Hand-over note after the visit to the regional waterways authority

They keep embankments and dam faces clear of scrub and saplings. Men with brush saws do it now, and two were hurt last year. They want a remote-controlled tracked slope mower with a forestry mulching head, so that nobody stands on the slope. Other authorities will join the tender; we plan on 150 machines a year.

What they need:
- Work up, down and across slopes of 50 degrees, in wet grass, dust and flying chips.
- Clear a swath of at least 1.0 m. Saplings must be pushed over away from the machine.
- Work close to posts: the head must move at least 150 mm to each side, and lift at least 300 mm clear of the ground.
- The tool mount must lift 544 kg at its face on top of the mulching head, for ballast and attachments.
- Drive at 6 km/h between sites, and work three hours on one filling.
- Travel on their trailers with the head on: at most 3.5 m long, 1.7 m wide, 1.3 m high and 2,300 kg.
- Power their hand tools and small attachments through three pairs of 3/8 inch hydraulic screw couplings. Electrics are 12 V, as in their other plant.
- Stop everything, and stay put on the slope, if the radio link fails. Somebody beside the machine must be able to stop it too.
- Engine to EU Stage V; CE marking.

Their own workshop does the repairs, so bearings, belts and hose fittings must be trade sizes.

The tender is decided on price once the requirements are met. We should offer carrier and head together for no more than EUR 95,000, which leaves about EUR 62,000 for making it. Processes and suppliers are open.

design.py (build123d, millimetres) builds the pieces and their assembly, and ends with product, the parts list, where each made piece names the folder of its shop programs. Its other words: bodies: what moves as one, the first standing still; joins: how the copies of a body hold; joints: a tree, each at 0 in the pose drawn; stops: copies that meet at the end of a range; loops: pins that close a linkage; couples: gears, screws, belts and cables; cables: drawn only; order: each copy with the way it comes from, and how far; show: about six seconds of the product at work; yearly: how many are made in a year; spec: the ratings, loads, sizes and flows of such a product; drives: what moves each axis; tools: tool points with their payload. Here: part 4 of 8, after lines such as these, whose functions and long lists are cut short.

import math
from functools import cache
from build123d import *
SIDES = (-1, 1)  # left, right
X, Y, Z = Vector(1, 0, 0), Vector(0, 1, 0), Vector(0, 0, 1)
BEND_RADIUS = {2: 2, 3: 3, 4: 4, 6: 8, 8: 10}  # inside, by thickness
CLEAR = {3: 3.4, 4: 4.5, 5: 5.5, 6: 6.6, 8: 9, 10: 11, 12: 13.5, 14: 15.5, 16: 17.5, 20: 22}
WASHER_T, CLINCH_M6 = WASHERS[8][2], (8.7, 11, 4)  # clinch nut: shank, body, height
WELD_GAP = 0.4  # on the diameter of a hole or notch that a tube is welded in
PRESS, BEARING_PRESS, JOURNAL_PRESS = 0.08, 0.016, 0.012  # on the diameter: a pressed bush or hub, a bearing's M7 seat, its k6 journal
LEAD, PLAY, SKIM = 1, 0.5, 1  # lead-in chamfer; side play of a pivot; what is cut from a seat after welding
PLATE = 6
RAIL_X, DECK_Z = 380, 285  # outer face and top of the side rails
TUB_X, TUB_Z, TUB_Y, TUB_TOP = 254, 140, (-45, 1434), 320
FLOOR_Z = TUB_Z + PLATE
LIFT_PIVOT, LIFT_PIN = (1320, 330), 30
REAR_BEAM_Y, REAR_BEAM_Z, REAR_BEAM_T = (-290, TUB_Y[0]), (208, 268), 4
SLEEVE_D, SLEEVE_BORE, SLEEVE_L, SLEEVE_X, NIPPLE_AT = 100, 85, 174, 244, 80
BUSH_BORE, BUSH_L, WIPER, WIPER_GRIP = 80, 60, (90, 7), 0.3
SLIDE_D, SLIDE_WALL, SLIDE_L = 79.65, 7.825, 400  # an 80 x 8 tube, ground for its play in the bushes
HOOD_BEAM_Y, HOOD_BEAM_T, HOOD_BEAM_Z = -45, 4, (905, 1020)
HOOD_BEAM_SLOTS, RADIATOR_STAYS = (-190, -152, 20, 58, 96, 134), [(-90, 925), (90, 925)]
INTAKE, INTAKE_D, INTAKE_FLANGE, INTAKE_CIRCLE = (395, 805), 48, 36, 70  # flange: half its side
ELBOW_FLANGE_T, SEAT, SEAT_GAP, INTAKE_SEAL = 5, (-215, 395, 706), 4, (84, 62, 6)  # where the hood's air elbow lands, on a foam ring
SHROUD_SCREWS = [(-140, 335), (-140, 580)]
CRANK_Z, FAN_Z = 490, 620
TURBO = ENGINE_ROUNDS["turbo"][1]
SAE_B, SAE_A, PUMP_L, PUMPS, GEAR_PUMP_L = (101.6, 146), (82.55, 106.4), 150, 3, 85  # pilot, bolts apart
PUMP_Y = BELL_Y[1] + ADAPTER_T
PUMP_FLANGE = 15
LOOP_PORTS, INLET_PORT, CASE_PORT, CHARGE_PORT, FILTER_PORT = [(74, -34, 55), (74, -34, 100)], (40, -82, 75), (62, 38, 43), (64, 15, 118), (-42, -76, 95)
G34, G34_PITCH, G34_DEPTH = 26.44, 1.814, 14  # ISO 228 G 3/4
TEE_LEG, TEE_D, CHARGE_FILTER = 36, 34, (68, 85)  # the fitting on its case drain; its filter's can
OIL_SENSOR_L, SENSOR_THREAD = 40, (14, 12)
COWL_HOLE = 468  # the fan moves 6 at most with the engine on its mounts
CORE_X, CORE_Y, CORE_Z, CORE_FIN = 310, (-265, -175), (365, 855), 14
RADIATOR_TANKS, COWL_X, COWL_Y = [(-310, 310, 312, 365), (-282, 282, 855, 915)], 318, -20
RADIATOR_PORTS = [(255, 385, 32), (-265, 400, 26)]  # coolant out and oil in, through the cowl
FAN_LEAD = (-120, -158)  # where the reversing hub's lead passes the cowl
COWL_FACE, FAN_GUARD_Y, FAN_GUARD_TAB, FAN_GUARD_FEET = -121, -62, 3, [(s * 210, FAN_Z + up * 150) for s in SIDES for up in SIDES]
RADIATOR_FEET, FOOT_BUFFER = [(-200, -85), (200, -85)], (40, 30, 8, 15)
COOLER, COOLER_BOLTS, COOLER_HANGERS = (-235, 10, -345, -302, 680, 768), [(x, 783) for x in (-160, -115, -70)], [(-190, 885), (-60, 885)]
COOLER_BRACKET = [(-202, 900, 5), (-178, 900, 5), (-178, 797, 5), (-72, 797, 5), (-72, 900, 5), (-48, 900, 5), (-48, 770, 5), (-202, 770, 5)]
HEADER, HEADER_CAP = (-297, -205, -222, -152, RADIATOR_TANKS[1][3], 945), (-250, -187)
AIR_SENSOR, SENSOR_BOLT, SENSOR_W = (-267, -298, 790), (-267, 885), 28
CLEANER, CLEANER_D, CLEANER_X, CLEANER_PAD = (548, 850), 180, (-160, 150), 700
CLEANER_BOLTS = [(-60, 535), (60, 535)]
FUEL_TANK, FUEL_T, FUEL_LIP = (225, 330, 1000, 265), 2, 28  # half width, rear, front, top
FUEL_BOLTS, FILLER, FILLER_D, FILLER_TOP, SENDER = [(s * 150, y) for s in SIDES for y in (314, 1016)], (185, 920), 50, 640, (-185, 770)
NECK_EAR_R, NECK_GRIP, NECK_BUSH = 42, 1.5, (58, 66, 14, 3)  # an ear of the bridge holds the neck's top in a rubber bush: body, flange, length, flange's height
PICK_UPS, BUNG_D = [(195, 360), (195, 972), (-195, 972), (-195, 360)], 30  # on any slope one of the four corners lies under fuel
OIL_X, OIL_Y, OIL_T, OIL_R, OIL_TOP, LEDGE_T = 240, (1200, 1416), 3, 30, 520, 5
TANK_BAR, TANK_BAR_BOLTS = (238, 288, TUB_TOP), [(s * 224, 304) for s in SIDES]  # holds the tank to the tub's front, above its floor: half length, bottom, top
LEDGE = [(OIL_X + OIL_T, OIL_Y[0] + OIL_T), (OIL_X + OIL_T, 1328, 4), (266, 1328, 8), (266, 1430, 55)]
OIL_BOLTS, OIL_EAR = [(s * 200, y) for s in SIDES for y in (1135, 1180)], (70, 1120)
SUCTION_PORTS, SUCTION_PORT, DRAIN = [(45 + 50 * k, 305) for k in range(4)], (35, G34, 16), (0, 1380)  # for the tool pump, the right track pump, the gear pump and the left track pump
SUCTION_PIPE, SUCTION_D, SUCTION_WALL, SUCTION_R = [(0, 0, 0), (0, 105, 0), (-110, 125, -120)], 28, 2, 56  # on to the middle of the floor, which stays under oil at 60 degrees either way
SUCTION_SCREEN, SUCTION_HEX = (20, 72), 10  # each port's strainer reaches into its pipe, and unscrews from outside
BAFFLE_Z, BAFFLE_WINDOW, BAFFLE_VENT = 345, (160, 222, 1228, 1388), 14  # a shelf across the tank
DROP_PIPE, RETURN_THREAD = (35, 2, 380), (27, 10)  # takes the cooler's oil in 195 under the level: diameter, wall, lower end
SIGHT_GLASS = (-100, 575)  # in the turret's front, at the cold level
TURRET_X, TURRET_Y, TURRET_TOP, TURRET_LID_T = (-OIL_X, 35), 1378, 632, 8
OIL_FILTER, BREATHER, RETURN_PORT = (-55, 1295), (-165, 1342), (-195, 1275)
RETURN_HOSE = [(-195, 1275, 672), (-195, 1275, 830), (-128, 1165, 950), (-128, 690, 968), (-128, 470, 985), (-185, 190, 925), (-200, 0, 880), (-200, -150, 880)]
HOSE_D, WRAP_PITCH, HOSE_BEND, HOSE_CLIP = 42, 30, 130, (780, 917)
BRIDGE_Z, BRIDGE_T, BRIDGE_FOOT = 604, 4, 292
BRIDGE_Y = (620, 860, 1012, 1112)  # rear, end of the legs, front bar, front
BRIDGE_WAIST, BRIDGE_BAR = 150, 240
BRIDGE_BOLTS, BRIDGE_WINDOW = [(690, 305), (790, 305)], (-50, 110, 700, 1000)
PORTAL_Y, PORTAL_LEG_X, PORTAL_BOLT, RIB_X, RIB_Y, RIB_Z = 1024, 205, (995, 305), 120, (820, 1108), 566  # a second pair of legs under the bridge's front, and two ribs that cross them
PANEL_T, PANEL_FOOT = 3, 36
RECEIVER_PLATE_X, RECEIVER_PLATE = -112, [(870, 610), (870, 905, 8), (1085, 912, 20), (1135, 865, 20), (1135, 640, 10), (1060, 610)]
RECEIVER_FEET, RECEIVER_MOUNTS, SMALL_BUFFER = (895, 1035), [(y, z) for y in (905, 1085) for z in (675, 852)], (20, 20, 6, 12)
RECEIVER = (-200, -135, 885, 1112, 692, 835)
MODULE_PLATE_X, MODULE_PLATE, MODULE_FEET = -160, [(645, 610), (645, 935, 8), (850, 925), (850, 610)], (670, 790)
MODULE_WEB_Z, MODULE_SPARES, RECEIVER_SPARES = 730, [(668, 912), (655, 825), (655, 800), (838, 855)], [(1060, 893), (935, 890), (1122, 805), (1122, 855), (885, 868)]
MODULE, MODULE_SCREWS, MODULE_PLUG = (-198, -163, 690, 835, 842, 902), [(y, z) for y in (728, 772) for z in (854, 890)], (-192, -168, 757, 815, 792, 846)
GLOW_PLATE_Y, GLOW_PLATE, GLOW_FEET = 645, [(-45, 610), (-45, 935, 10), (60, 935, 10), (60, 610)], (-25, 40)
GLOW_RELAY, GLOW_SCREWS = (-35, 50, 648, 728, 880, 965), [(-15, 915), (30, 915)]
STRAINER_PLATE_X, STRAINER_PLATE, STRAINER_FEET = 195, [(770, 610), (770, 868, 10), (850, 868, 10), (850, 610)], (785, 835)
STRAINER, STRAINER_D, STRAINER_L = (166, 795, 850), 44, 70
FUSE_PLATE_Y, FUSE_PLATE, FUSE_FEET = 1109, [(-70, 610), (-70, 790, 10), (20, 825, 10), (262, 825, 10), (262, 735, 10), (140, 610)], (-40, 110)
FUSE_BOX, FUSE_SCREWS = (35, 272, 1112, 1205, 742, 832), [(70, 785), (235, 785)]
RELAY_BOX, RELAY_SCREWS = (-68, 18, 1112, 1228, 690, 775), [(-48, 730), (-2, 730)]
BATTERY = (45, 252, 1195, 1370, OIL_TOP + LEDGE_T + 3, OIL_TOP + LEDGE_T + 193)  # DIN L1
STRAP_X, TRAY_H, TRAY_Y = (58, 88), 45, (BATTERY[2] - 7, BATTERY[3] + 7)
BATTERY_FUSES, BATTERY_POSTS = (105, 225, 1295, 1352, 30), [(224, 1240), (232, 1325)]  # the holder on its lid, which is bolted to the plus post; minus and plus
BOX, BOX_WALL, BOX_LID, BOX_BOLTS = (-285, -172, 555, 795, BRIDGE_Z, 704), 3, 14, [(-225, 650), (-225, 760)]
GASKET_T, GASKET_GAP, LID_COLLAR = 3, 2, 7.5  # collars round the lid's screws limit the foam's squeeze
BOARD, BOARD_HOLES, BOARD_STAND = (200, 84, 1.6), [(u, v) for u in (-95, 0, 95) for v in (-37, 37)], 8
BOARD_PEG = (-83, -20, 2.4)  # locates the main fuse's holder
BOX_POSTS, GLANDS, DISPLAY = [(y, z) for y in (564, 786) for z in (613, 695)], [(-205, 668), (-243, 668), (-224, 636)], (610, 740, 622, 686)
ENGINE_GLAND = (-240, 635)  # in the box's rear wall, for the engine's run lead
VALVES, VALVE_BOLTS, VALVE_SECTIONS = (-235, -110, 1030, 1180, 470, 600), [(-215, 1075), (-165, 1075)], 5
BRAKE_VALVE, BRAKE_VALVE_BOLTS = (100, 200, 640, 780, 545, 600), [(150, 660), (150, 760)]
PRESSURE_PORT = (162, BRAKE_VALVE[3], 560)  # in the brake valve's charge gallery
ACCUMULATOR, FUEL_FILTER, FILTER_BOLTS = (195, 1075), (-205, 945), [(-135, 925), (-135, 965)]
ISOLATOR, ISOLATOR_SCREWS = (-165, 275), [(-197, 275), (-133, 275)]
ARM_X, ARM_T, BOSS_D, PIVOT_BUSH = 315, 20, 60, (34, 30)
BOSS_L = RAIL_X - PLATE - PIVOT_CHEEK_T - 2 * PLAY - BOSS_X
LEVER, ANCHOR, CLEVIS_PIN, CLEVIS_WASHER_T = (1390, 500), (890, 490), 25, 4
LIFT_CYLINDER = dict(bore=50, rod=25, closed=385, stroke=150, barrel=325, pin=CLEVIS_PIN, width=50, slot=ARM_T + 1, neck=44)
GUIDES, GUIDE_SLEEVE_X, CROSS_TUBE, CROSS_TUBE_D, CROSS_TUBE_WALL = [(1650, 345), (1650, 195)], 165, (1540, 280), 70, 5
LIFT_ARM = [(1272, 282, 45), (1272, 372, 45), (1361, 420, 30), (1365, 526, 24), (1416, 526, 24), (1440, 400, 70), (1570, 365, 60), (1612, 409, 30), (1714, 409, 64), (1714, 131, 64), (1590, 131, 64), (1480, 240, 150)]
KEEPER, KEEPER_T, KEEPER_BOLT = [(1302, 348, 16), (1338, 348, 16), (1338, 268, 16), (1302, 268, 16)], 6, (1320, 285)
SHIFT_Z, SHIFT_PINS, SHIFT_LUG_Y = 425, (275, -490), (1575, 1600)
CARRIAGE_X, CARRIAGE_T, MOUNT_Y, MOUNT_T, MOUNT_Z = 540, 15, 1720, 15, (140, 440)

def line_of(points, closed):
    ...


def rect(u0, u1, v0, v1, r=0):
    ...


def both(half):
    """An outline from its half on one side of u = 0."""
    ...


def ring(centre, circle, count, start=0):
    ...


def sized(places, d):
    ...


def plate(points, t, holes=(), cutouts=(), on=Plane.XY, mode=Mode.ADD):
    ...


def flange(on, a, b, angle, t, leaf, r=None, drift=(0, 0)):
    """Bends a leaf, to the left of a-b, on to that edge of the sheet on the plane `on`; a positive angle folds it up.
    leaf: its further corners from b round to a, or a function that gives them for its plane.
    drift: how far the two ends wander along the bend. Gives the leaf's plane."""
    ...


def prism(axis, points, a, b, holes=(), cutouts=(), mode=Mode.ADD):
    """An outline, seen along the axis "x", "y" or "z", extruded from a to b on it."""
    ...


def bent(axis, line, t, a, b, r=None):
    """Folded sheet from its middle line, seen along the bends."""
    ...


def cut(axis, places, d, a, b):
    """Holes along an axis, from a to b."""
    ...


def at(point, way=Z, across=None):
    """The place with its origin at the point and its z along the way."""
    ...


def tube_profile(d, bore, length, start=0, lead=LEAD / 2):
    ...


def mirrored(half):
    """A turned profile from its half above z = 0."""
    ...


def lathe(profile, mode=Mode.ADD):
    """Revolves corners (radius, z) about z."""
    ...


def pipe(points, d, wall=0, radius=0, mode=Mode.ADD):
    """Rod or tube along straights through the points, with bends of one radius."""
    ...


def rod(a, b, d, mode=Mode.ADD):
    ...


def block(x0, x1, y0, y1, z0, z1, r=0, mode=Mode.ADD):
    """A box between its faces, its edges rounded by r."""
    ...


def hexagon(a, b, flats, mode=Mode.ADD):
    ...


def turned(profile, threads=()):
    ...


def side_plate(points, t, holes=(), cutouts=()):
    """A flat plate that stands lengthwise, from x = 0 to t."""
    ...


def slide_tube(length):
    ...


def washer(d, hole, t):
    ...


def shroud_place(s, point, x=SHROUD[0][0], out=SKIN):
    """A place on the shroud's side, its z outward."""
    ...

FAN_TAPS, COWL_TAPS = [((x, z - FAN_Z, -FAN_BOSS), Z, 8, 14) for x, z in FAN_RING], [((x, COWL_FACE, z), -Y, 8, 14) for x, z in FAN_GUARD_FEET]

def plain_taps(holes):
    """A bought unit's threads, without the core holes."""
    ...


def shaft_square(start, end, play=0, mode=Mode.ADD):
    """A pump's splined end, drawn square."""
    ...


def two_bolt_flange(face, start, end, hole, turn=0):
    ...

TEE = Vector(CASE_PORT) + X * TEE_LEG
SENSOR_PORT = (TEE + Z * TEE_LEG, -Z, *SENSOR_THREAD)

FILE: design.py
@cache
def make_piston_pump():
    """Closed-loop pump with SAE B faces at both ends, its solenoid control on top, and its charge pump's inlet and spin-on filter below. Its x points to the left, where its case drain has a cross fitting.
    Filter and fittings are drawn as one with it, and ports without a hose are plugged."""
    (case, case_up, case_at), (inlet, inlet_up, inlet_at), (charge, charge_up, charge_at), (can, can_up, can_at) = CASE_PORT, INLET_PORT, CHARGE_PORT, FILTER_PORT
    with BuildPart() as pump:
        rod((0, 0, -9), (0, 0, 0), SAE_B[0])
        two_bolt_flange(SAE_B, 0, PUMP_FLANGE, CLEAR[12])
        block(-56, 56, -68, 62, 12, PUMP_L - 12, 12)
        two_bolt_flange(SAE_B, PUMP_L - PUMP_FLANGE, PUMP_L, 12)
        block(-36, 36, 58, 95, 45, 100, 5)
        rod((-78, 78, 78), (78, 78, 78), 30)
        for x, up, z in LOOP_PORTS:
            hexagon((-x, up, z), (x, up, z), 36)
        rod((-case, case_up, case_at), (case, case_up, case_at), TEE_D)
        hexagon((0, charge_up, charge_at), (-charge, charge_up, charge_at), 19)
        hexagon((-inlet, -50, inlet_at), (-inlet, inlet_up, inlet_at), 30)
        rod((-can, -58, can_at), (-can, can_up, can_at), CHARGE_FILTER[0] - 4)
        rod((-can, can_up, can_at), (-can, can_up - CHARGE_FILTER[1], can_at), CHARGE_FILTER[0])
        add(Solid.make_box(*[TEE_D + 2] * 3, Plane(TEE - Vector(1, 1, 1) * (TEE_D / 2 + 1))))
        rod(TEE - X * TEE_LEG, TEE + X * TEE_LEG, TEE_D - 2)
        rod(TEE - Z * TEE_LEG, TEE + Z * TEE_LEG, TEE_D)
        plain_taps([SENSOR_PORT])
        cut("z", [(0, 0)], SAE_B[0] + 0.1, PUMP_L - 10, PUMP_L)
        cut("z", [(0, 0)], 28.1, -9, PUMP_L)
        cut("z", [(0, 0)], 80.1, 50, 100.2)
    return pump.part


def pump_port(k, port, s=1):
    """Where a port of the pump k lies; with s = -1, its fellow on the left."""
    x, up, ahead = port
    return s * x, PUMP_Y + PUMP_L * k + ahead, CRANK_Z + up


def tee_end(k, way, more=0):
    return Vector(pump_port(k, CASE_PORT, -1)) - X * TEE_LEG + way * (TEE_LEG + more)


@cache
def make_oil_sensor():
    """Reads pressure and temperature: one in the charge gallery, one in the oil that leaves the tool pump's case, the hottest in the machine."""
    d, depth = SENSOR_THREAD
    with BuildPart() as sensor:
        lathe([(0, -depth), (d / 2, -depth), (d / 2, 0), (10, 0), (10, OIL_SENSOR_L - 14), (7, OIL_SENSOR_L - 14), (7, OIL_SENSOR_L, 2), (0, OIL_SENSOR_L)])
        hexagon((0, 0, 0), (0, 0, 8), 22)
    return sensor.part


def pump_shaft(block_d, barrel, end):
    shaft_square(-38, -9)
    lathe([(0, -9), (14, -9), (14, barrel[0] + 0.1), (block_d / 2, barrel[0] + 0.1), (block_d / 2, barrel[1]), (14, barrel[1]), (14, end), (0, end)])


@cache
def make_pump_shaft():
    """With the cylinder block, and the socket that drives the next pump."""
    with BuildPart() as shaft:
        pump_shaft(80, (50, 100), PUMP_L - 10)
        shaft_square(PUMP_L - 40, PUMP_L, 0.1, Mode.SUBTRACT)
    return shaft.part


def make_gear_pump():
    """On an adapter from SAE A to the last piston pump's face."""
    with BuildPart() as pump:
        rod((0, 0, -9), (0, 0, 0), SAE_B[0])
        two_bolt_flange(SAE_B, 0, PUMP_FLANGE, CLEAR[12])
        block(-SAE_A[0] / 2, SAE_A[0] / 2, -70, 42, 12, GEAR_PUMP_L, 10)
        hexagon((-58, -14, 52), (58, -14, 52), 27)
        cut("z", [(0, 0)], 28.1, -9, 70.2)
        cut("z", [(0, 0)], 44.1, 35, 60.2)
    return pump.part


def make_gear_pump_shaft():
    with BuildPart() as shaft:
        pump_shaft(44, (35, 60), 70)
    return shaft.part


RADIATOR_FOOT_Z = REAR_BEAM_Z[1] + FOOT_BUFFER[1]
RADIATOR_TAPS = ([((x, HOOD_BEAM_Y, z), -Y, 8, 18) for x, z in RADIATOR_STAYS] + [((x, CORE_Y[0], z), Y, 6, 12) for x, z in COOLER_HANGERS]
                 + [(tuple(p.position), -Plane(p).z_dir, 8, 18) for s in SIDES for point in SHROUD_SCREWS for p in [shroud_place(s, point, out=-0.02)]]
                 + [((SENSOR_BOLT[0], CORE_Y[0], SENSOR_BOLT[1]), Y, 6, 12)])

def make_radiator():
    """Coolant and oil cores side by side, with tanks, fan cowl, feet and stays."""
    low, top = RADIATOR_TANKS[0][2], CORE_Z[1]
    tubes = [corner for x in range(-CORE_X + CORE_FIN, CORE_X - CORE_FIN, CORE_FIN) for corner in ((x, CORE_Y[0] + 1), (x, CORE_Y[0] + 7), (x + CORE_FIN / 2, CORE_Y[0] + 7), (x + CORE_FIN / 2, CORE_Y[0] + 1))]
    with BuildPart() as radiator:
        prism("z", [(-CORE_X, CORE_Y[0] + 1), *tubes, (CORE_X, CORE_Y[0] + 1), (CORE_X, CORE_Y[1]), (-CORE_X, CORE_Y[1])], *CORE_Z)
        for x0, x1, z0, z1 in RADIATOR_TANKS:
            block(x0, x1, *CORE_Y, z0, z1)
        prism("y", rect(-COWL_X, COWL_X, low, top + 2, 12), CORE_Y[1], COWL_FACE - 4, cutouts=[rect(4 - CORE_X, CORE_X - 4, low + 4, top - 1, 8)])
        prism("y", rect(-COWL_X, COWL_X, low, top + 2, 12), COWL_FACE - 4, COWL_FACE, [(0, FAN_Z, COWL_HOLE)])
        for mouth, way, _, depth in COWL_TAPS:
            rod(mouth, Vector(mouth) + way * (depth + 2), 16)
        for s in SIDES:
            block(*sorted((s * (COWL_X - 4), s * COWL_X)), COWL_FACE, COWL_Y, low + 12, top - 10)
        for x, y in RADIATOR_FEET:
            prism("x", [(-125, low + 20), (-125, low), (-112, low), (-112, RADIATOR_FOOT_Z), (y + 22, RADIATOR_FOOT_Z), (y + 22, RADIATOR_FOOT_Z + 6), (-106, RADIATOR_FOOT_Z + 6), (-106, low + 20)], x - 22, x + 22)
        cut("z", [FAN_LEAD], 8, top - 2, top + 3)
        cut("z", RADIATOR_FEET, CLEAR[8], RADIATOR_FOOT_Z, RADIATOR_FOOT_Z + 6)
        for x, z in RADIATOR_STAYS:
            block(x - 10, x + 10, CORE_Y[1] - 25, HOOD_BEAM_Y, z - 14, z + 12)
        for mouth, way, _, _ in RADIATOR_TAPS[4:-1]:
            rod(mouth, Vector(mouth) + way * 31, 22)
        rod((RETURN_HOSE[-1][0], CORE_Y[1], RETURN_HOSE[-1][2]), (RETURN_HOSE[-1][0], RETURN_HOSE[-1][1] + 20, RETURN_HOSE[-1][2]), 26)
        for x, z, d in RADIATOR_PORTS:
            rod((x, CORE_Y[1], z), (x, COWL_FACE, z), d)
        plain_taps(RADIATOR_TAPS + COWL_TAPS)
    return radiator.part


def make_header_tank():
    """With the pressure cap."""
    with BuildPart() as tank:
        block(*HEADER)
        fillet(tank.edges().filter_by(Axis.Z) + tank.edges().group_by(Axis.Z)[-1], 6)
        hexagon((*HEADER_CAP, HEADER[5]), (*HEADER_CAP, HEADER[5] + 10), 30)
    return tank.part


def make_sensor_bracket():
    (x, y, z), middle = AIR_SENSOR, CORE_Y[0] - PANEL_T / 2
    with BuildPart() as bracket:
        bent("x", [(middle, SENSOR_BOLT[1] + 12), (middle, z - PANEL_T / 2), (y - 12, z - PANEL_T / 2)], PANEL_T, x - SENSOR_W / 2, x + SENSOR_W / 2)
        cut("y", [SENSOR_BOLT], CLEAR[6], CORE_Y[0] - PANEL_T, CORE_Y[0])
        cut("z", [(x, y)], CLEAR[8], z - PANEL_T, z)
    return bracket.part


def make_air_sensor():
    with BuildPart() as sensor:
        lathe([(0, -30), (3, -30, 2), (3, -14), (4, -14), (4, 0), (7, 0), (7, 16), (9, 16), (9, 38, 3), (0, 38)])
        hexagon((0, 0, 0), (0, 0, 6), 17)
    return sensor.part


def make_cooler_bracket():
    with BuildPart() as bracket:
        prism("y", COOLER_BRACKET, CORE_Y[0] - PLATE, CORE_Y[0], sized(COOLER_HANGERS, CLEAR[6]) + sized(COOLER_BOLTS, 6))
    return bracket.part


def make_fuel_cooler():
    x0, x1, y0, y1, z0, z1 = COOLER
    with BuildPart() as cooler:
        block(x0, x1, y0, y1, z0, z1, 3)
        for k in range(7):
            block(x0 + 34, x1 - 34, y0, y0 + 12, z0 + 7 + 11 * k, z0 + 14 + 11 * k, mode=Mode.SUBTRACT)
        prism("y", rect(x0 + 50, x1 - 55, z1 - 4, z1 + 28, 4), y1 - PANEL_T, y1)
        for x, z in COOLER_BOLTS:
            rod((x, y1, z), (x, CORE_Y[0] - PLATE, z), 16)
        for x in (x0 + 17, x1 - 17):
            hexagon((x, (y0 + y1) / 2, z1), (x, (y0 + y1) / 2, z1 + 26), 19)
        cut("y", COOLER_BOLTS, CLEAR[6], y1 - PANEL_T, CORE_Y[0])
    return cooler.part


def make_air_cleaner():
    """With its bracket, and the duct whose seat meets the hood's elbow."""
    (y, z), r, (left, right) = CLEANER, CLEANER_D / 2, CLEANER_X
    with BuildPart() as cleaner:
        add(at((0, y, z), X) * turned([(0, left + 4), (r - 14, left + 4), (r - 12, left), (r, left, 4), (r, left + 40), (r - 5, left + 40), (r - 5, right, 20), (28, right), (28, right + 30), (0, right + 30)]))
        for turn in (0, 60, 120):
            add(Pos(left + 3, y, z) * Rot(turn, 0, 0) * Solid.make_box(4, 130, 4, Plane((-2, -65, -2))))
        block(-80, 80, y - 40, y + 25, CLEANER_PAD, CLEANER_PAD + 6)
        block(-35, 35, y - 35, y + 25, CLEANER_PAD + 6, z - 60)
        pipe([(SEAT[0], SEAT[1], SEAT[2] - 42), (SEAT[0], y - 45, SEAT[2] - 42), (-125, y - 10, z - 40)], INTAKE_D, radius=40)
        pipe([(right + 20, y, z), (right + 90, y, z), (right + 90, y, TURBO[2]), (TURBO[0], y - 60, TURBO[2]), (TURBO[0], TURBO[1] + 0.1, TURBO[2])], INTAKE_D, radius=35)
        add(Pos(*SEAT) * turned([(0, -70), (38, -70), (38, -16), (INTAKE_D, -16, 6), (INTAKE_D, 0, 6), (30, 0), (30, -14), (0, -14)]))
        cut("z", CLEANER_BOLTS, CLEAR[8], CLEANER_PAD, CLEANER_PAD + 6)
    return cleaner.part


def make_fuel_pan():
    half, rear, front, top = FUEL_TANK
    with BuildPart() as pan:
        bent("y", both([(half - FUEL_T / 2, top), (half - FUEL_T / 2, FLOOR_Z + FUEL_T / 2)]), FUEL_T, rear - FUEL_LIP, front + FUEL_LIP)
        prism("x", [(rear - FUEL_LIP, FLOOR_Z), (rear - FUEL_LIP, FLOOR_Z + 20, 5), (rear - 5, top), (front + 5, top), (front + FUEL_LIP, FLOOR_Z + 20, 5), (front + FUEL_LIP, FLOOR_Z)], -half, half, mode=Mode.INTERSECT)
        cut("z", FUEL_BOLTS, CLEAR[6], FLOOR_Z, FLOOR_Z + FUEL_T)
    return pan.part


def make_fuel_lid():
    (half, rear, front, top), middle = FUEL_TANK, FUEL_T / 2
    with BuildPart() as lid:
        bent("x", [(rear + middle, FLOOR_Z), (rear + middle, top - middle), (front - middle, top - middle), (front - middle, FLOOR_Z)], FUEL_T, FUEL_T - half, half - FUEL_T)
        prism("y", both([(half - FUEL_T, FLOOR_Z + FUEL_T, BEND_RADIUS[FUEL_T]), (half - FUEL_T, top)]), rear, front, mode=Mode.INTERSECT)
        cut("z", [FILLER], FILLER_D - 5, top - FUEL_T, top)
        cut("z", [SENDER, *PICK_UPS], BUNG_D, top - FUEL_T, top)
    return lid.part


def make_fuel_sender():
    """Level sender with the return pipe."""
    return turned([(0, -105), (8, -105), (8, -8), (14, -8), (15.5, -5), (15.5, 0), (28, 0), (28, 8), (14, 10), (14, 24), (0, 24)])


@cache
def make_pick_up():
    """Its mesh foot shuts as soon as it draws air, so that the four can hang on one line; the first one's spare barb is capped."""
    foot, bung = FLOOR_Z + FUEL_T + 2 - FUEL_TANK[3], BUNG_D / 2
    with BuildPart() as pick_up:
        lathe([(0, foot), (bung - 1, foot), (bung - 1, foot + 8), (5, foot + 14), (5, -8), (bung - 1, -8), (bung + 0.5, -5), (bung + 0.5, 0), (20, 0), (20, 6), (11, 8), (11, 24), (0, 24)])
        for way in (-X, Y):
            rod(Z * 16, Z * 16 + way * 24, 8)
    return pick_up.part


def make_filler_neck():
    with BuildPart() as neck:
        pipe([(0, 0, FUEL_TANK[3]), (0, 0, FILLER_TOP)], FILLER_D, FUEL_T)
    return neck.part


def make_neck_bush():
    (body, collar, length, high), bore = NECK_BUSH, (FILLER_D - NECK_GRIP) / 2
    return turned([(bore, high - length), (body / 2 - LEAD, high - length), ((body + WIPER_GRIP) / 2, 2 + high - length), ((body + WIPER_GRIP) / 2, 0), (collar / 2, 0), (collar / 2, high), (bore, high)])


def make_fuel_cap():
    return turned([(0, -18), (FILLER_D / 2 - 3, -18), (FILLER_D / 2 - 1.5, -15), (FILLER_D / 2 - 1.5, 0), (32, 0), (32, 18, 5), (0, 18)])


OIL_FLOOR, LEDGE_Z, LID_Z = FLOOR_Z + PLATE, OIL_TOP + LEDGE_T, TURRET_TOP + TURRET_LID_T
FILTER_STUDS = [(OIL_FILTER[0], OIL_FILTER[1] + s * 64) for s in SIDES]


def make_oil_floor():
    with BuildPart() as floor:
        prism("z", both([(OIL_EAR[0], OIL_Y[0] - 20, 10), (*OIL_EAR, 10), (OIL_X - 15, OIL_EAR[1], 10), (OIL_X, OIL_Y[0] - 20, 10), (OIL_X, OIL_Y[1], OIL_R + OIL_T)]), FLOOR_Z, OIL_FLOOR, [*sized(OIL_BOLTS, CLEAR[6]), (*DRAIN, 12)])
    return floor.part


def make_drain_plug():
    """DIN 908 M12 x 1.5."""
    with BuildPart() as plug:
        lathe([(0, -12), (6, -12), (6, 0), (8.5, 0), (8.5, 3), (0, 3)])
        hexagon((0, 0, -4), (0, 0, 3), 6, Mode.SUBTRACT)
    return plug.part


@cache
def make_suction_port():
    """Half coupling G 3/4."""
    return washer(*SUCTION_PORT)


@cache
def make_suction_strainer():
    """Its tail lies inside the hose and is left off."""
    d, length = SUCTION_SCREEN
    with BuildPart() as strainer:
        lathe([(0, -length), (d / 2, -length, 3), (d / 2, -G34_DEPTH), (G34 / 2, -G34_DEPTH), (G34 / 2, 0), (0, 0)])
        hexagon((0, 0, 0), (0, 0, SUCTION_HEX), 32)
    return strainer.part


def make_sight_glass():
    """Its socket is welded into the wall, and the glass is screwed into that; drawn as one."""
    with BuildPart() as glass:
        lathe([(0, -G34_DEPTH), (G34 / 2, -G34_DEPTH), (G34 / 2, 0), (SUCTION_PORT[0] / 2 + 2, 0), (SUCTION_PORT[0] / 2 + 2, 3), (0, 3)])
        hexagon((0, 0, 3), (0, 0, 9), 32)
        cut("z", [(0, 0)], 20, 7, 9)
    return glass.part


def make_oil_baffle():
    """Ties the tank's back to its front against the breather's 0.35 bar. Oil that returns at the left lets its air go on the way to the window at the right; the cut corners vent the room below."""
    side, rear, front = OIL_X - OIL_T, OIL_Y[0] + OIL_T, OIL_Y[1] - OIL_T
    with BuildPart() as baffle:
        prism("z", both([(side - BAFFLE_VENT, rear), (side, rear + BAFFLE_VENT), (side, front - OIL_R - 5), (side - OIL_R - 5, front)]), BAFFLE_Z, BAFFLE_Z + OIL_T, cutouts=[rect(*BAFFLE_WINDOW, 20)])
    return baffle.part


def make_drop_pipe():
    d, wall, low = DROP_PIPE
    with BuildPart() as tube:
        pipe([(0, 0, low), (0, 0, TURRET_TOP)], d, wall)
    return tube.part


@cache
def make_suction_pipe():
    with BuildPart() as tube:
        pipe(SUCTION_PIPE, SUCTION_D, SUCTION_WALL, SUCTION_R)
    return tube.part


def make_tank_bar():
    with BuildPart() as bar:
        prism("y", rect(-TANK_BAR[0], *TANK_BAR, 4), OIL_Y[1], TUB_Y[1] - PLATE, sized(TANK_BAR_BOLTS, 10))
    return bar.part


def oil_wall(left, right, front, radius, bottom, top):
    middle, rear = OIL_T / 2, OIL_Y[0] + OIL_T
    with BuildPart() as wall:
        bent("z", [(left + middle, rear), (left + middle, front - middle), (right - middle, front - middle), (right - middle, rear)], OIL_T, bottom, top, radius)
    return wall.part


def make_oil_shell():
    return oil_wall(-OIL_X, OIL_X, OIL_Y[1], OIL_R, OIL_FLOOR, OIL_TOP)


def make_turret_wall():
    plain = oil_wall(*TURRET_X, TURRET_Y, BEND_RADIUS[OIL_T], LEDGE_Z, TURRET_TOP)
    with BuildPart() as wall:
        add(plain)
        cut("y", [SIGHT_GLASS], G34 + WELD_GAP, TURRET_Y - OIL_T, TURRET_Y)
    return wall.part


def make_oil_back():
    with BuildPart() as back:
        prism("y", [(-OIL_X, OIL_FLOOR), (OIL_X, OIL_FLOOR), (OIL_X, LEDGE_Z), (TURRET_X[1], LEDGE_Z), (TURRET_X[1], TURRET_TOP), (-OIL_X, TURRET_TOP)], OIL_Y[0], OIL_Y[0] + OIL_T,
              sized(SUCTION_PORTS, 24))
    return back.part


def make_oil_ledge():
    with BuildPart() as ledge:
        prism("z", both(LEDGE), OIL_TOP, LEDGE_Z, cutouts=[rect(TURRET_X[0] + 20, TURRET_X[1] - 20, OIL_Y[0] + 25, TURRET_Y - 20, 20)])
    return ledge.part


def make_turret_lid():
    with BuildPart() as lid:
        prism("z", rect(*TURRET_X, OIL_Y[0], TURRET_Y, 6), TURRET_TOP, LID_Z, [(*OIL_FILTER, 91), *sized(FILTER_STUDS, 8), (*BREATHER, 20), (*RETURN_PORT, RETURN_THREAD[0])])
    return lid.part


def make_oil_filter():
    with BuildPart() as head:
        lathe([(0, -230), (45, -230, 10), (45, 0), (52, 0), (52, 42), (0, 42)])
        plate(rect(-30, 30, -76, 76, 14), 10, [(0, y - OIL_FILTER[1], CLEAR[8]) for _, y in FILTER_STUDS])
        hexagon((-72, 0, 24), (0, 0, 24), 30)
        for x, y in ring((0, 0), 116, 2, 60):  # plugged gauge ports
            rod((0, 0, 26), (x * 1.1, y * 1.1, 26), 16)
        cut("z", [(0, 0)], 80, 28, 42)
    return head.part


def make_filter_cap():
    with BuildPart() as cap:
        lathe([(0, 30), (40, 30), (40, 42), (54, 42), (54, 56), (40, 66), (0, 68)])
        cut("z", ring((0, 0), 120, 12), 20, 42, 66)
        for turn in (0, 90):
            add(Rot(0, 0, turn + 20) * Solid.make_box(88, 12, 18, Plane((-44, -6, 58))))
    return cap.part


def make_breather():
    return turned([(0, -10), (10, -10), (10, 0), (26, 0), (22, 6), (22, 88), (25, 88), (25, 104), (18, 104), (18, 122, 3), (0, 122)])


def make_return_hose():
    """From the oil cooler to the tank, in its spiral wrap."""
    path, start = line_of([(Vector(p), HOSE_BEND) for p in RETURN_HOSE], False), Vector(RETURN_HOSE[0])
    steps = [k * WRAP_PITCH / path.length for k in range(1, int(path.length / WRAP_PITCH) - 1)]
    with BuildPart() as hose:
        pipe(RETURN_HOSE, HOSE_D - 4, radius=HOSE_BEND)
        add([at(path.position_at(f), path.tangent_at(f)) * Solid.make_cylinder(HOSE_D / 2, WRAP_PITCH - 5, Plane((0, 0, 2.5 - WRAP_PITCH / 2))) for f in steps])
        hexagon((*RETURN_PORT, LID_Z), start + Z * 2, 46)
        rod((*RETURN_PORT, LID_Z), (*RETURN_PORT, LID_Z - RETURN_THREAD[1]), RETURN_THREAD[0])
        rod(RETURN_HOSE[-1], Vector(RETURN_HOSE[-1]) + Y * 22, 25, Mode.SUBTRACT)
    return hose.part


def make_hose_clamp():
    r = (HOSE_D - 4) / 2 - 0.2
    with BuildPart() as clamp:
        lathe(rect(r, r + 1, 0, 12))
        rod((r + 5, -10, 6), (r + 5, 10, 6), 9)
    return clamp.part


# ---------------------------------------------------------------- electrics and valves
PANEL_BOLTS = ([(RECEIVER_PLATE_X + 22, y) for y in RECEIVER_FEET] + [(MODULE_PLATE_X + 22, y) for y in MODULE_FEET] + [(x, FUSE_PLATE_Y - 22) for x in FUSE_FEET]
               + [(x, GLOW_PLATE_Y + PANEL_T + 22) for x in GLOW_FEET] + [(STRAINER_PLATE_X + 22, y) for y in STRAINER_FEET])
PANEL_NUTS = PANEL_BOLTS + FILTER_BOLTS


def make_bridge():
    """Spans the pumps, carries valves and electrics, and stays the filler neck."""
    leg, top, (rear, legs, bar, front) = TUB_X + BRIDGE_T / 2, BRIDGE_Z - BRIDGE_T / 2, BRIDGE_Y
    with BuildPart() as bridge:
        bent("y", both([(leg, BRIDGE_FOOT), (leg, top)]), BRIDGE_T, rear, legs)
        prism("z", both([(BRIDGE_WAIST + 20, legs - 1), (BRIDGE_WAIST + 20, legs), (BRIDGE_WAIST, legs, 15), (BRIDGE_WAIST, bar, 15), (BRIDGE_BAR, bar, 10), (BRIDGE_BAR, front, 10)]), BRIDGE_Z - BRIDGE_T, BRIDGE_Z)
        prism("z", rect(BRIDGE_WAIST - 2 * NECK_EAR_R, FILLER[0] + NECK_EAR_R, FILLER[1] - NECK_EAR_R, FILLER[1] + NECK_EAR_R, NECK_EAR_R - 2), BRIDGE_Z - BRIDGE_T, BRIDGE_Z)
        prism("x", rect(rear + 45, legs - 45, 350, 540, 25), -TUB_X - BRIDGE_T, TUB_X + BRIDGE_T, mode=Mode.SUBTRACT)
        cut("x", BRIDGE_BOLTS, CLEAR[8], -TUB_X - BRIDGE_T, TUB_X + BRIDGE_T)
        for places, d in ((PANEL_NUTS, CLINCH_M6[0]), (BOX_BOLTS, CLEAR[6]), (VALVE_BOLTS + BRAKE_VALVE_BOLTS, CLEAR[8]), ([ACCUMULATOR], CLEAR[16]), ([FILLER], NECK_BUSH[0])):
            cut("z", places, d, BRIDGE_Z - BRIDGE_T, BRIDGE_Z)
        prism("z", rect(*BRIDGE_WINDOW, 25), BRIDGE_Z - BRIDGE_T, BRIDGE_Z, mode=Mode.SUBTRACT)
    return bridge.part


def make_portal():
    """Stands across the pumps, on the tub's walls. It is halved with the ribs."""
    under, leg, middle, (y, z) = BRIDGE_Z - BRIDGE_T, TUB_X + BRIDGE_T / 2, PORTAL_Y + BRIDGE_T / 2, PORTAL_BOLT
    edge, low, knee, halving = TUB_X - BEND_RADIUS[BRIDGE_T], TUB_TOP + 6, 400, (under + RIB_Z) / 2
    notch = [(RIB_X + BRIDGE_T + 0.2, under), (RIB_X + BRIDGE_T + 0.2, halving), (RIB_X - 0.2, halving), (RIB_X - 0.2, under)]
    with BuildPart() as portal:
        prism("y", both([(PORTAL_LEG_X, RIB_Z, 25), (PORTAL_LEG_X, low, 5), (edge, low), (edge, knee), (BRIDGE_BAR, under), *notch]), PORTAL_Y, PORTAL_Y + BRIDGE_T)
        bent("z", [(leg, PORTAL_Y - 8), (leg, middle), (edge, middle)], BRIDGE_T, low, knee)
        prism("x", [(y - 22, BRIDGE_FOOT, 8), (PORTAL_Y - 8, BRIDGE_FOOT, 8), (PORTAL_Y - 8, knee), (y - 22, knee, 8)], TUB_X, TUB_X + BRIDGE_T, [(y, z, CLEAR[8])])
        mirror(about=Plane.YZ)
    return portal.part


@cache
def make_bridge_rib():
    (rear, front), under, a, b = RIB_Y, BRIDGE_Z - BRIDGE_T, PORTAL_Y - 0.2, PORTAL_Y + BRIDGE_T + 0.2
    halving = (under + RIB_Z) / 2
    return side_plate([(rear, under), (rear, under - 10), (rear + 40, RIB_Z), (a, RIB_Z), (a, halving), (b, halving), (b, RIB_Z), (front - 30, RIB_Z), (front, under - 10), (front, under)], BRIDGE_T)


def upright_panel(x, points, feet, holes):
    """A galvanised plate that stands lengthwise on its folded foot."""
    middle, level = x - PANEL_T / 2, BRIDGE_Z + PANEL_T / 2
    with BuildPart() as panel:
        prism("x", points, x - PANEL_T, x, holes)
        bent("y", [(middle, points[0][1]), (middle, level), (x + PANEL_FOOT, level)], PANEL_T, points[0][0], points[-1][0])
        cut("z", feet, CLEAR[6], BRIDGE_Z, BRIDGE_Z + PANEL_T)
    return panel.part


def make_receiver_plate():
    return upright_panel(RECEIVER_PLATE_X, RECEIVER_PLATE, PANEL_BOLTS[:2], sized(RECEIVER_MOUNTS, CLEAR[6]) + sized(RECEIVER_SPARES, 7))


def make_module_plate():
    """Its front edge is folded back to the receiver's plate."""
    plain = upright_panel(MODULE_PLATE_X, MODULE_PLATE, PANEL_BOLTS[2:4], sized(MODULE_SCREWS, CLEAR[5]) + [(*HOSE_CLIP, CLEAR[6]), *sized(MODULE_SPARES, 7)])
    middle, (front, top) = MODULE_PLATE_X - PANEL_T / 2, MODULE_PLATE[2]
    with BuildPart() as panel:
        add(plain)
        bent("z", [(middle, front), (middle, front + 2 * PANEL_T), (RECEIVER_PLATE_X, front + 2 * PANEL_T)], PANEL_T, MODULE_WEB_Z, top)
    return panel.part


def make_fuse_plate():
    middle, level = FUSE_PLATE_Y + PANEL_T / 2, BRIDGE_Z + PANEL_T / 2
    with BuildPart() as panel:
        prism("y", FUSE_PLATE, FUSE_PLATE_Y, FUSE_PLATE_Y + PANEL_T, sized(FUSE_SCREWS + RELAY_SCREWS, CLEAR[6]))
        bent("x", [(middle, FUSE_PLATE[0][1]), (middle, level), (FUSE_PLATE_Y - PANEL_FOOT, level)], PANEL_T, FUSE_PLATE[0][0], FUSE_PLATE[-1][0])
        cut("z", PANEL_BOLTS[4:6], CLEAR[6], BRIDGE_Z, BRIDGE_Z + PANEL_T)
    return panel.part


def make_glow_plate():
    middle, level = GLOW_PLATE_Y + PANEL_T / 2, BRIDGE_Z + PANEL_T / 2
    with BuildPart() as panel:
        prism("y", GLOW_PLATE, GLOW_PLATE_Y, GLOW_PLATE_Y + PANEL_T, sized(GLOW_SCREWS, CLEAR[6]))
        bent("x", [(middle, GLOW_PLATE[0][1]), (middle, level), (GLOW_PLATE_Y + PANEL_T + PANEL_FOOT, level)], PANEL_T, GLOW_PLATE[0][0], GLOW_PLATE[-1][0])
        cut("z", PANEL_BOLTS[6:8], CLEAR[6], BRIDGE_Z, BRIDGE_Z + PANEL_T)
    return panel.part


def make_strainer_plate():
    return upright_panel(STRAINER_PLATE_X, STRAINER_PLATE, PANEL_BOLTS[8:], [(*STRAINER[1:], CLEAR[6])])


STRAINER_FOOT = STRAINER_PLATE_X - PANEL_T - STRAINER[0]


def make_fuel_strainer():
    """In its band, which has a stud."""
    r, half = STRAINER_D / 2, STRAINER_L / 2
    with BuildPart() as strainer:
        add(at((0, 0, -STRAINER_FOOT), X) * turned(mirrored([(r + 1, 6), (r, 6), (r, half, 6), (4, half), (4, half + 15), (0, half + 15)])))
        rod((0, 0, -STRAINER_FOOT), (0, 0, 0), 12)
        rod((0, 0, 0), (0, 0, 12), 6)
    return strainer.part


def make_hose_clip():
    """P-clip that holds the return hose to the module plate."""
    a, b = Vector(RETURN_HOSE[2]), Vector(RETURN_HOSE[3])
    centre = a + (b - a) * ((HOSE_CLIP[0] - a.Y) / (b.Y - a.Y))
    with BuildPart() as clip:
        add(at(centre, b - a) * turned(rect(HOSE_D / 2, HOSE_D / 2 + 1.5, -10, 10)))
        prism("y", [(MODULE_PLATE_X, 905), (MODULE_PLATE_X + 1.5, 905), (MODULE_PLATE_X + 1.5, centre.Z - 12), (centre.X - 21.8, centre.Z - 2), (centre.X - 22.2, centre.Z), (MODULE_PLATE_X, centre.Z - 11)], HOSE_CLIP[0] - 9, HOSE_CLIP[0] + 9)
        cut("x", [HOSE_CLIP], CLEAR[6], MODULE_PLATE_X, MODULE_PLATE_X + 2)
    return clip.part


def make_receiver():
    """Radio receiver with its heavy plug and gland."""
    x0, x1, y0, y1, z0, z1 = RECEIVER
    with BuildPart() as receiver:
        block(x0, x1, y0, y1, z0, z1, 8)
        block(x0 - 3, x0 + 10, y0 + 14, y1 - 14, z0 + 14, z1 - 14, 2)
        for y in (y0 + 11, y1 - 11):  # the lid's screws
            for z in (z0 + 11, z1 - 11):
                add(at((x0, y, z), -X) * turned([(0, -2), (3.5, -2), (3.5, 1.5, 1), (0, 1.5)]))
        block(x0 + 6, x1 - 6, y1 - 2, y1 + 28, z0 + 10, z1 - 10, 4)
        block(x0 + 10, x1 - 10, y1 + 26, y1 + 112, z0 + 18, z1 - 18, 7)
        prism("x", rect(y0 - 1, y1 + 1, z0 - 1, z1 + 1), x0 + 24, x0 + 25.5, cutouts=[rect(y0 + 1.5, y1 - 1.5, z0 + 1.5, z1 - 1.5, 7)], mode=Mode.SUBTRACT)  # the lid's seam
        prism("y", rect(x0, x1, z0, z1), y1 + 42, y1 + 44, cutouts=[rect(x0 + 12, x1 - 12, z0 + 20, z1 - 20, 5)], mode=Mode.SUBTRACT)  # the plug's seam
        for z, pivot in ((z0 + 12, z0 + 28), (z1 - 20, z1 - 28)):  # locking levers
            block(x0 + 4, x1 - 4, y1 + 36, y1 + 50, z, z + 8, 2)
            rod((x0 + 7, y1 + 43, pivot), (x1 - 7, y1 + 43, pivot), 24)
        for y in (57, 62, 67):  # the plug's grip
            block(x0 + 18, x1 - 18, y1 + y, y1 + y + 2, z0 + 16.5, z1 - 16.5)
        hexagon(((x0 + x1) / 2, y1 + 90, z0 + 20), ((x0 + x1) / 2, y1 + 90, z0 - 12), 32)
        for y, z in RECEIVER_MOUNTS:
            prism("x", rect(y - 11, y + 11, min(z - 11, z1 - 12), max(z + 11, z0 + 12), 4), x1 - 4, x1, [(y, z, CLEAR[6])])
    return receiver.part


def make_fan_module():
    with BuildPart() as module:
        block(*MODULE, 3)
        block(*MODULE_PLUG, 3)
        cut("x", MODULE_SCREWS, CLEAR[5], *MODULE[:2])
    return module.part


def lidded_box(size, screws):
    x0, x1, y0, y1, z0, z1 = size
    with BuildPart() as box:
        block(x0 + 2, x1 - 2, y0, y1 - 2, z0, z1 - 20, 4)
        block(x0, x1, y0, y1, z1 - 24, z1, 5)
        for x in (x0 + 25, x1 - 25):  # catches
            block(x - 9, x + 9, y1 - 4, y1 + 4, z1 - 45, z1 - 12, 2)
        plain_taps(box_taps(size, screws))
    return box.part


def box_taps(size, screws):
    return [((x, size[2], z), Y, 6, 12) for x, z in screws]


def make_fuse_box():
    return lidded_box(FUSE_BOX, FUSE_SCREWS)


def make_relay_box():
    return lidded_box(RELAY_BOX, RELAY_SCREWS)


def make_glow_relay():
    return lidded_box(GLOW_RELAY, GLOW_SCREWS)


def make_battery():
    x0, x1, y0, y1, z0, z1 = BATTERY
    with BuildPart() as battery:
        block(x0, x1, y0, y1, z0, z1, 4)
        prism("z", rect(x0 - 1, x1 + 1, y0 - 1, y1 + 1), z1 - 24, z1 - 22, cutouts=[rect(x0 + 1.5, x1 - 1.5, y0 + 1.5, y1 - 1.5, 3)], mode=Mode.SUBTRACT)  # the lid's seam
        left, _, rear, front, high = BATTERY_FUSES
        block(*BATTERY_FUSES[:4], z1 - 4, z1 + high, 4)
        for k in (-1, 0, 1):  # its three outlets
            rod((left - 6, (rear + front) / 2 + 17 * k, z1 + 20), (left + 4, (rear + front) / 2 + 17 * k, z1 + 20), 14)
        for x, y in BATTERY_POSTS:
            rod((x, y, z1), (x, y, z1 + 18), 18)
    return battery.part


STRAP_BOLT = (sum(STRAP_X) / 2, LEDGE_Z + 28)
STRAP = [(y + way * 1.5 * PANEL_T, z) for y, way in zip(TRAY_Y, SIDES) for z in (BATTERY[5] + PANEL_T / 2, LEDGE_Z + 14)[::way]]


def make_battery_tray():
    (x0, x1, _, _, z0, _), (y0, y1), middle = BATTERY, TRAY_Y, PANEL_T / 2
    with BuildPart() as tray:
        bent("x", [(y0 - middle, LEDGE_Z + TRAY_H), (y0 - middle, z0 - middle), (y1 + middle, z0 - middle), (y1 + middle, LEDGE_Z + TRAY_H)], PANEL_T, x0, x1 - 20)
        edge, rear, front = x1 + 0.3 - BEND_RADIUS[PANEL_T], y0 + 70, y1 - 20
        block(x1 - 20, edge, rear, front, LEDGE_Z, z0)
        flange(Plane.XY.offset(LEDGE_Z), (edge, front), (edge, rear), 90, PANEL_T, [(front - rear, 25, 5), (0, 25, 5)])
        cut("y", [STRAP_BOLT], CLINCH_M6[0], y0 - PANEL_T, y1 + PANEL_T)
    return tray.part


@cache
def make_battery_pad():
    with BuildPart() as pad:
        block(-20, 20, -12, 12, 0, 10)
    return pad.part


def make_battery_strap():
    with BuildPart() as strap:
        bent("x", STRAP, PANEL_T, *STRAP_X)
        cut("y", [STRAP_BOLT], CLEAR[6], STRAP[0][0] - PANEL_T, STRAP[-1][0] + PANEL_T)
    return strap.part


def make_isolator():
    with BuildPart() as switch:
        plate(rect(-42, 42, -24, 24, 10), 8, [(x - ISOLATOR[0], 0, CLEAR[6]) for x, _ in ISOLATOR_SCREWS])
        lathe([(0, 8), (22, 8), (22, 24, 3), (9, 24), (9, 32), (0, 32)])
        block(-5, 5, -14, 34, 30, 46, 3)
    return switch.part


BOX_SEAM = BOX[0] + BOX_LID
BOARD_PLACE = at((BOX[1] - BOX_WALL - BOARD_STAND, (BOX[2] + BOX[3]) / 2, (BOX[4] + BOX[5]) / 2 + 1), -X, -Y)


def make_control_box():
    _, x1, y0, y1, z0, z1 = BOX
    with BuildPart() as box:
        prism("x", rect(y0, y1, z0, z1, 8), BOX_SEAM, x1)
        prism("x", rect(y0 + BOX_WALL, y1 - BOX_WALL, z0 + BOX_WALL, z1 - BOX_WALL, 5), BOX_SEAM, x1 - BOX_WALL, mode=Mode.SUBTRACT)
        for y, z in BOX_POSTS:
            rod((BOX_SEAM, y, z), (x1 - 1, y, z), 14)
        cut("x", BOX_POSTS, 3.2, BOX_SEAM, BOX_SEAM + 16)
        for u, v in BOARD_HOLES:
            top = (BOARD_PLACE * Pos(u, v, 0)).position
            rod(top, top + X * (BOARD_STAND + 1), 7)
            rod(top, top + X * (BOARD_STAND + 0.8), 2.2, Mode.SUBTRACT)
        for x, z in GLANDS:
            rod((x, y1 - 8, z), (x, y1 - 1, z), 30)
        cut("y", GLANDS, 18.5, y1 - 8, y1)
        rod((ENGINE_GLAND[0], y0 + 1, ENGINE_GLAND[1]), (ENGINE_GLAND[0], y0 + 8, ENGINE_GLAND[1]), 30)
        cut("y", [ENGINE_GLAND], 18.5, y0, y0 + 8)
        cut("z", BOX_BOLTS, CLEAR[6], z0, z0 + BOX_WALL)
    return box.part


def make_control_lid():
    x0, _, y0, y1, z0, z1 = BOX
    with BuildPart() as lid:
        prism("x", rect(y0, y1, z0, z1, 8), x0, BOX_SEAM - GASKET_GAP)
        fillet(lid.edges().group_by(Axis.X)[0], 2)
        prism("x", rect(y0 + BOX_WALL, y1 - BOX_WALL, z0 + BOX_WALL, z1 - BOX_WALL, 5), x0 + BOX_WALL, BOX_SEAM, mode=Mode.SUBTRACT)
        for y, z in BOX_POSTS:
            rod((x0 + 1, y, z), (BOX_SEAM - GASKET_GAP, y, z), 14)
            rod((x0 + 1, y, z), (BOX_SEAM, y, z), LID_COLLAR)
        cut("x", BOX_POSTS, 4.6, x0, BOX_SEAM)
        prism("x", rect(*DISPLAY, 4), x0, x0 + BOX_WALL, mode=Mode.SUBTRACT)
    return lid.part

def make_lid_gasket():
    """It seals the rim, and round each screw."""
    _, _, y0, y1, z0, z1 = BOX
    wide, high, rim, post = (y1 - y0) / 2, (z1 - z0) / 2, BOX_WALL + 1, 16
    quarter = [(wide - post, high - rim, 1), (wide - post, high - post, 7), (wide - rim, high - post, 1)]
    opening = [(u + y0 + wide, v + z0 + high, r) for u, v, r in both(mirrored(quarter))]
    return side_plate(rect(y0, y1, z0, z1, 8), GASKET_T, sized(BOX_POSTS, LID_COLLAR + 0.5), [opening])


def make_display():
    y0, y1, z0, z1 = DISPLAY
    with BuildPart() as display:
        prism("x", rect(y0 + 0.3, y1 - 0.3, z0 + 0.3, z1 - 0.3, 4), BOX[0], BOX[0] + 24)
        prism("x", rect(y0 - 7, y1 + 7, z0 - 7, z1 + 7, 9), BOX[0] - 10, BOX[0])
        prism("x", rect(y0 + 4, y1 - 30, z0 + 2, z1 - 2, 3), BOX[0] - 10, BOX[0] - 9, mode=Mode.SUBTRACT)
        for k in range(3):
            rod((BOX[0] - 12, y1 - 12, z0 + 12 + 20 * k), (BOX[0] - 10, y1 - 12, z0 + 12 + 20 * k), 13)
    return display.part


def make_control_board():
    with BuildPart() as board:
        plate(rect(-BOARD[0] / 2, BOARD[0] / 2, -BOARD[1] / 2, BOARD[1] / 2), BOARD[2], [*sized(BOARD_HOLES, 3.2), BOARD_PEG])
    return board.part


@cache
def make_gland():
    with BuildPart() as gland:
        lathe([(6.5, -8), (10, -8), (10, 0), (11, 0), (11, 22, 4), (6.5, 22)])
        hexagon((0, 0, 0), (0, 0, 5), 24)
        cut("z", [(0, 0)], 13, 0, 5)
    return gland.part


@cache
def make_stop_button():
    return turned([(0, -47), (10.5, -47), (10.5, -14), (11, -14), (11, 0), (14.75, 0), (14.75, 11), (10, 11), (10, 20), (20, 22), (20, 32, 4), (10, 39), (0, 39)])


@cache
def make_stop_ring():
    return turned(rect(11, 14.5, -6, 0))


VALVE_TAPS = [((x, y, VALVES[5]), -Z, 8, 16) for x, y in VALVE_BOLTS]


def make_valve_bank():
    """Solenoid sections for lift, side shift, both widths and the tool's services, with their check valves."""
    x0, x1, y0, y1, z0, z1 = VALVES
    step = (y1 - y0) / VALVE_SECTIONS
    with BuildPart() as bank:
        block(x0, x1 - 35, y0, y1, z0 + 50, z1, 4)
        for k in range(VALVE_SECTIONS):
            y = y0 + step * (k + 0.5)
            block(x0 + 20, x1 - 55, y - 13, y + 13, z0, z0 + 54, 3)
            rod((x0 - 5, y, z0 + 22), (x1 - 20, y, z0 + 22), 24)
        plain_taps(VALVE_TAPS)
    return bank.part


BRAKE_VALVE_TAPS = [((x, y, BRAKE_VALVE[5]), -Z, 8, 16) for x, y in BRAKE_VALVE_BOLTS]


def make_brake_valve():
    """Three solenoid valves. Two give charge pressure to the brakes and to the second speed, and vent them when dead.
    The third leaves the tensioners on their reducing and check valves when dead, and draws both idlers in when live."""
    _, x1, y0, y1, z0, z1 = BRAKE_VALVE
    with BuildPart() as valve:
        block(*BRAKE_VALVE, 3)
        for k in (-1, 0, 1):
            rod((x1, (y0 + y1) / 2 + 45 * k, (z0 + z1) / 2), (x1 + 45, (y0 + y1) / 2 + 45 * k, (z0 + z1) / 2), 36)
        plain_taps([*BRAKE_VALVE_TAPS, (PRESSURE_PORT, -Y, *SENSOR_THREAD)])
    return valve.part


def make_accumulator():
    return turned([(0, 26), (8, 26), (8, 0), (18, 0), (18, -12), (45, -12, 26), (45, -125, 30), (12, -125), (12, -145), (0, -145)])


def make_fuel_filter():
    """With its water bowl and hand primer."""
    (x, y), z = FUEL_FILTER, BRIDGE_Z
    with BuildPart() as separator:
        add(Pos(x, y, z) * turned([(0, -150), (20, -150), (40, -135), (40, -22), (43, -22), (43, -12), (36, -12), (36, 28, 8), (0, 28)]))
        add(at((x - 30, y, z + 6), -X) * turned([(0, 0), (24, 0), (24, 22, 4), (10, 22), (10, 34, 3), (0, 34)]))
        block(x + 20, FILTER_BOLTS[0][0] + 12, y - 32, y + 32, z, z + 6)
        hexagon((x, y - 50, z + 10), (x, y + 50, z + 10), 17)
        cut("z", FILTER_BOLTS, CLEAR[6], z, z + 6)
    return separator.part


# ---------------------------------------------------------------- lift and side shift
@cache
def make_lift_arm():
    return side_plate(LIFT_ARM, ARM_T, [(*LIFT_PIVOT, BOSS_D + WELD_GAP), (*LEVER, CLEVIS_PIN + 0.2), *sized(GUIDES, SLEEVE_D + WELD_GAP)])


@cache
def make_pivot_boss():
    return turned(tube_profile(BOSS_D, PIVOT_BUSH[0], BOSS_L, lead=LEAD))


@cache
def make_pivot_bush():
    return turned(rect(LIFT_PIN / 2, (PIVOT_BUSH[0] + PRESS) / 2, 0, PIVOT_BUSH[1]))


LIFT_PIN_L = RAIL_X - TUB_X + PLATE


@cache
def make_lift_pin():
    return turned(tube_profile(LIFT_PIN - 0.06, 0, LIFT_PIN_L, -LIFT_PIN_L, LEAD), [((0, 0, 0), -Z, 10, 20)])


@cache
def make_pin_keeper():
    return side_plate(KEEPER, KEEPER_T, [(*LIFT_PIVOT, CLEAR[10]), (*KEEPER_BOLT, CLEAR[6])])


CLEVIS_L = LIFT_CYLINDER["width"] + 0.5


@cache
def make_clevis_pin():
    r = CLEVIS_PIN / 2 - 0.03
    return turned([(0, 5), (16, 5), (17, 4), (17, 0), (r, 0), (r, LEAD - CLEVIS_L), (r - LEAD, -CLEVIS_L), (0, -CLEVIS_L)], [(Z * -CLEVIS_L, Z, 8, 16)])


@cache
def make_clevis_washer():
    return washer(34, CLEAR[8], CLEVIS_WASHER_T)


def make_cross_tube():
    with BuildPart() as tube:
        pipe([(0, 0, ARM_T / 2 - ARM_X), (0, 0, ARM_X - ARM_T / 2)], CROSS_TUBE_D, CROSS_TUBE_WALL)
    return tube.part


def shift_lug(points, x):
    with BuildPart() as lug:
        prism("y", points, *SHIFT_LUG_Y, [(x, SHIFT_Z, 20)])
    return lug.part


def make_barrel_lug():
    x, low, top = SHIFT_PINS[0], GUIDES[0][1] - 25, SHIFT_Z + 25
    return shift_lug([(x - 76, low, 12), (x + 24, low, 12), (x + 24, top, 12), (x - 24, top, 12), (x - 24, SHIFT_Z - 28, 6), (x - 76, low + 55, 12)], x)


def make_rod_lug():
    return shift_lug([(-CARRIAGE_X, SHIFT_Z - 25), (SHIFT_PINS[1] + 24, SHIFT_Z - 25, 12), (SHIFT_PINS[1] + 24, SHIFT_Z + 25, 12), (-CARRIAGE_X, SHIFT_Z + 25)], SHIFT_PINS[1])


@cache
def make_guide_tube():
    return slide_tube(2 * CARRIAGE_X)


@cache
def make_guide_plug():
    return turned(tube_profile(SLIDE_D - 2 * SLIDE_WALL - WELD_GAP, 20, 30, -30, LEAD))
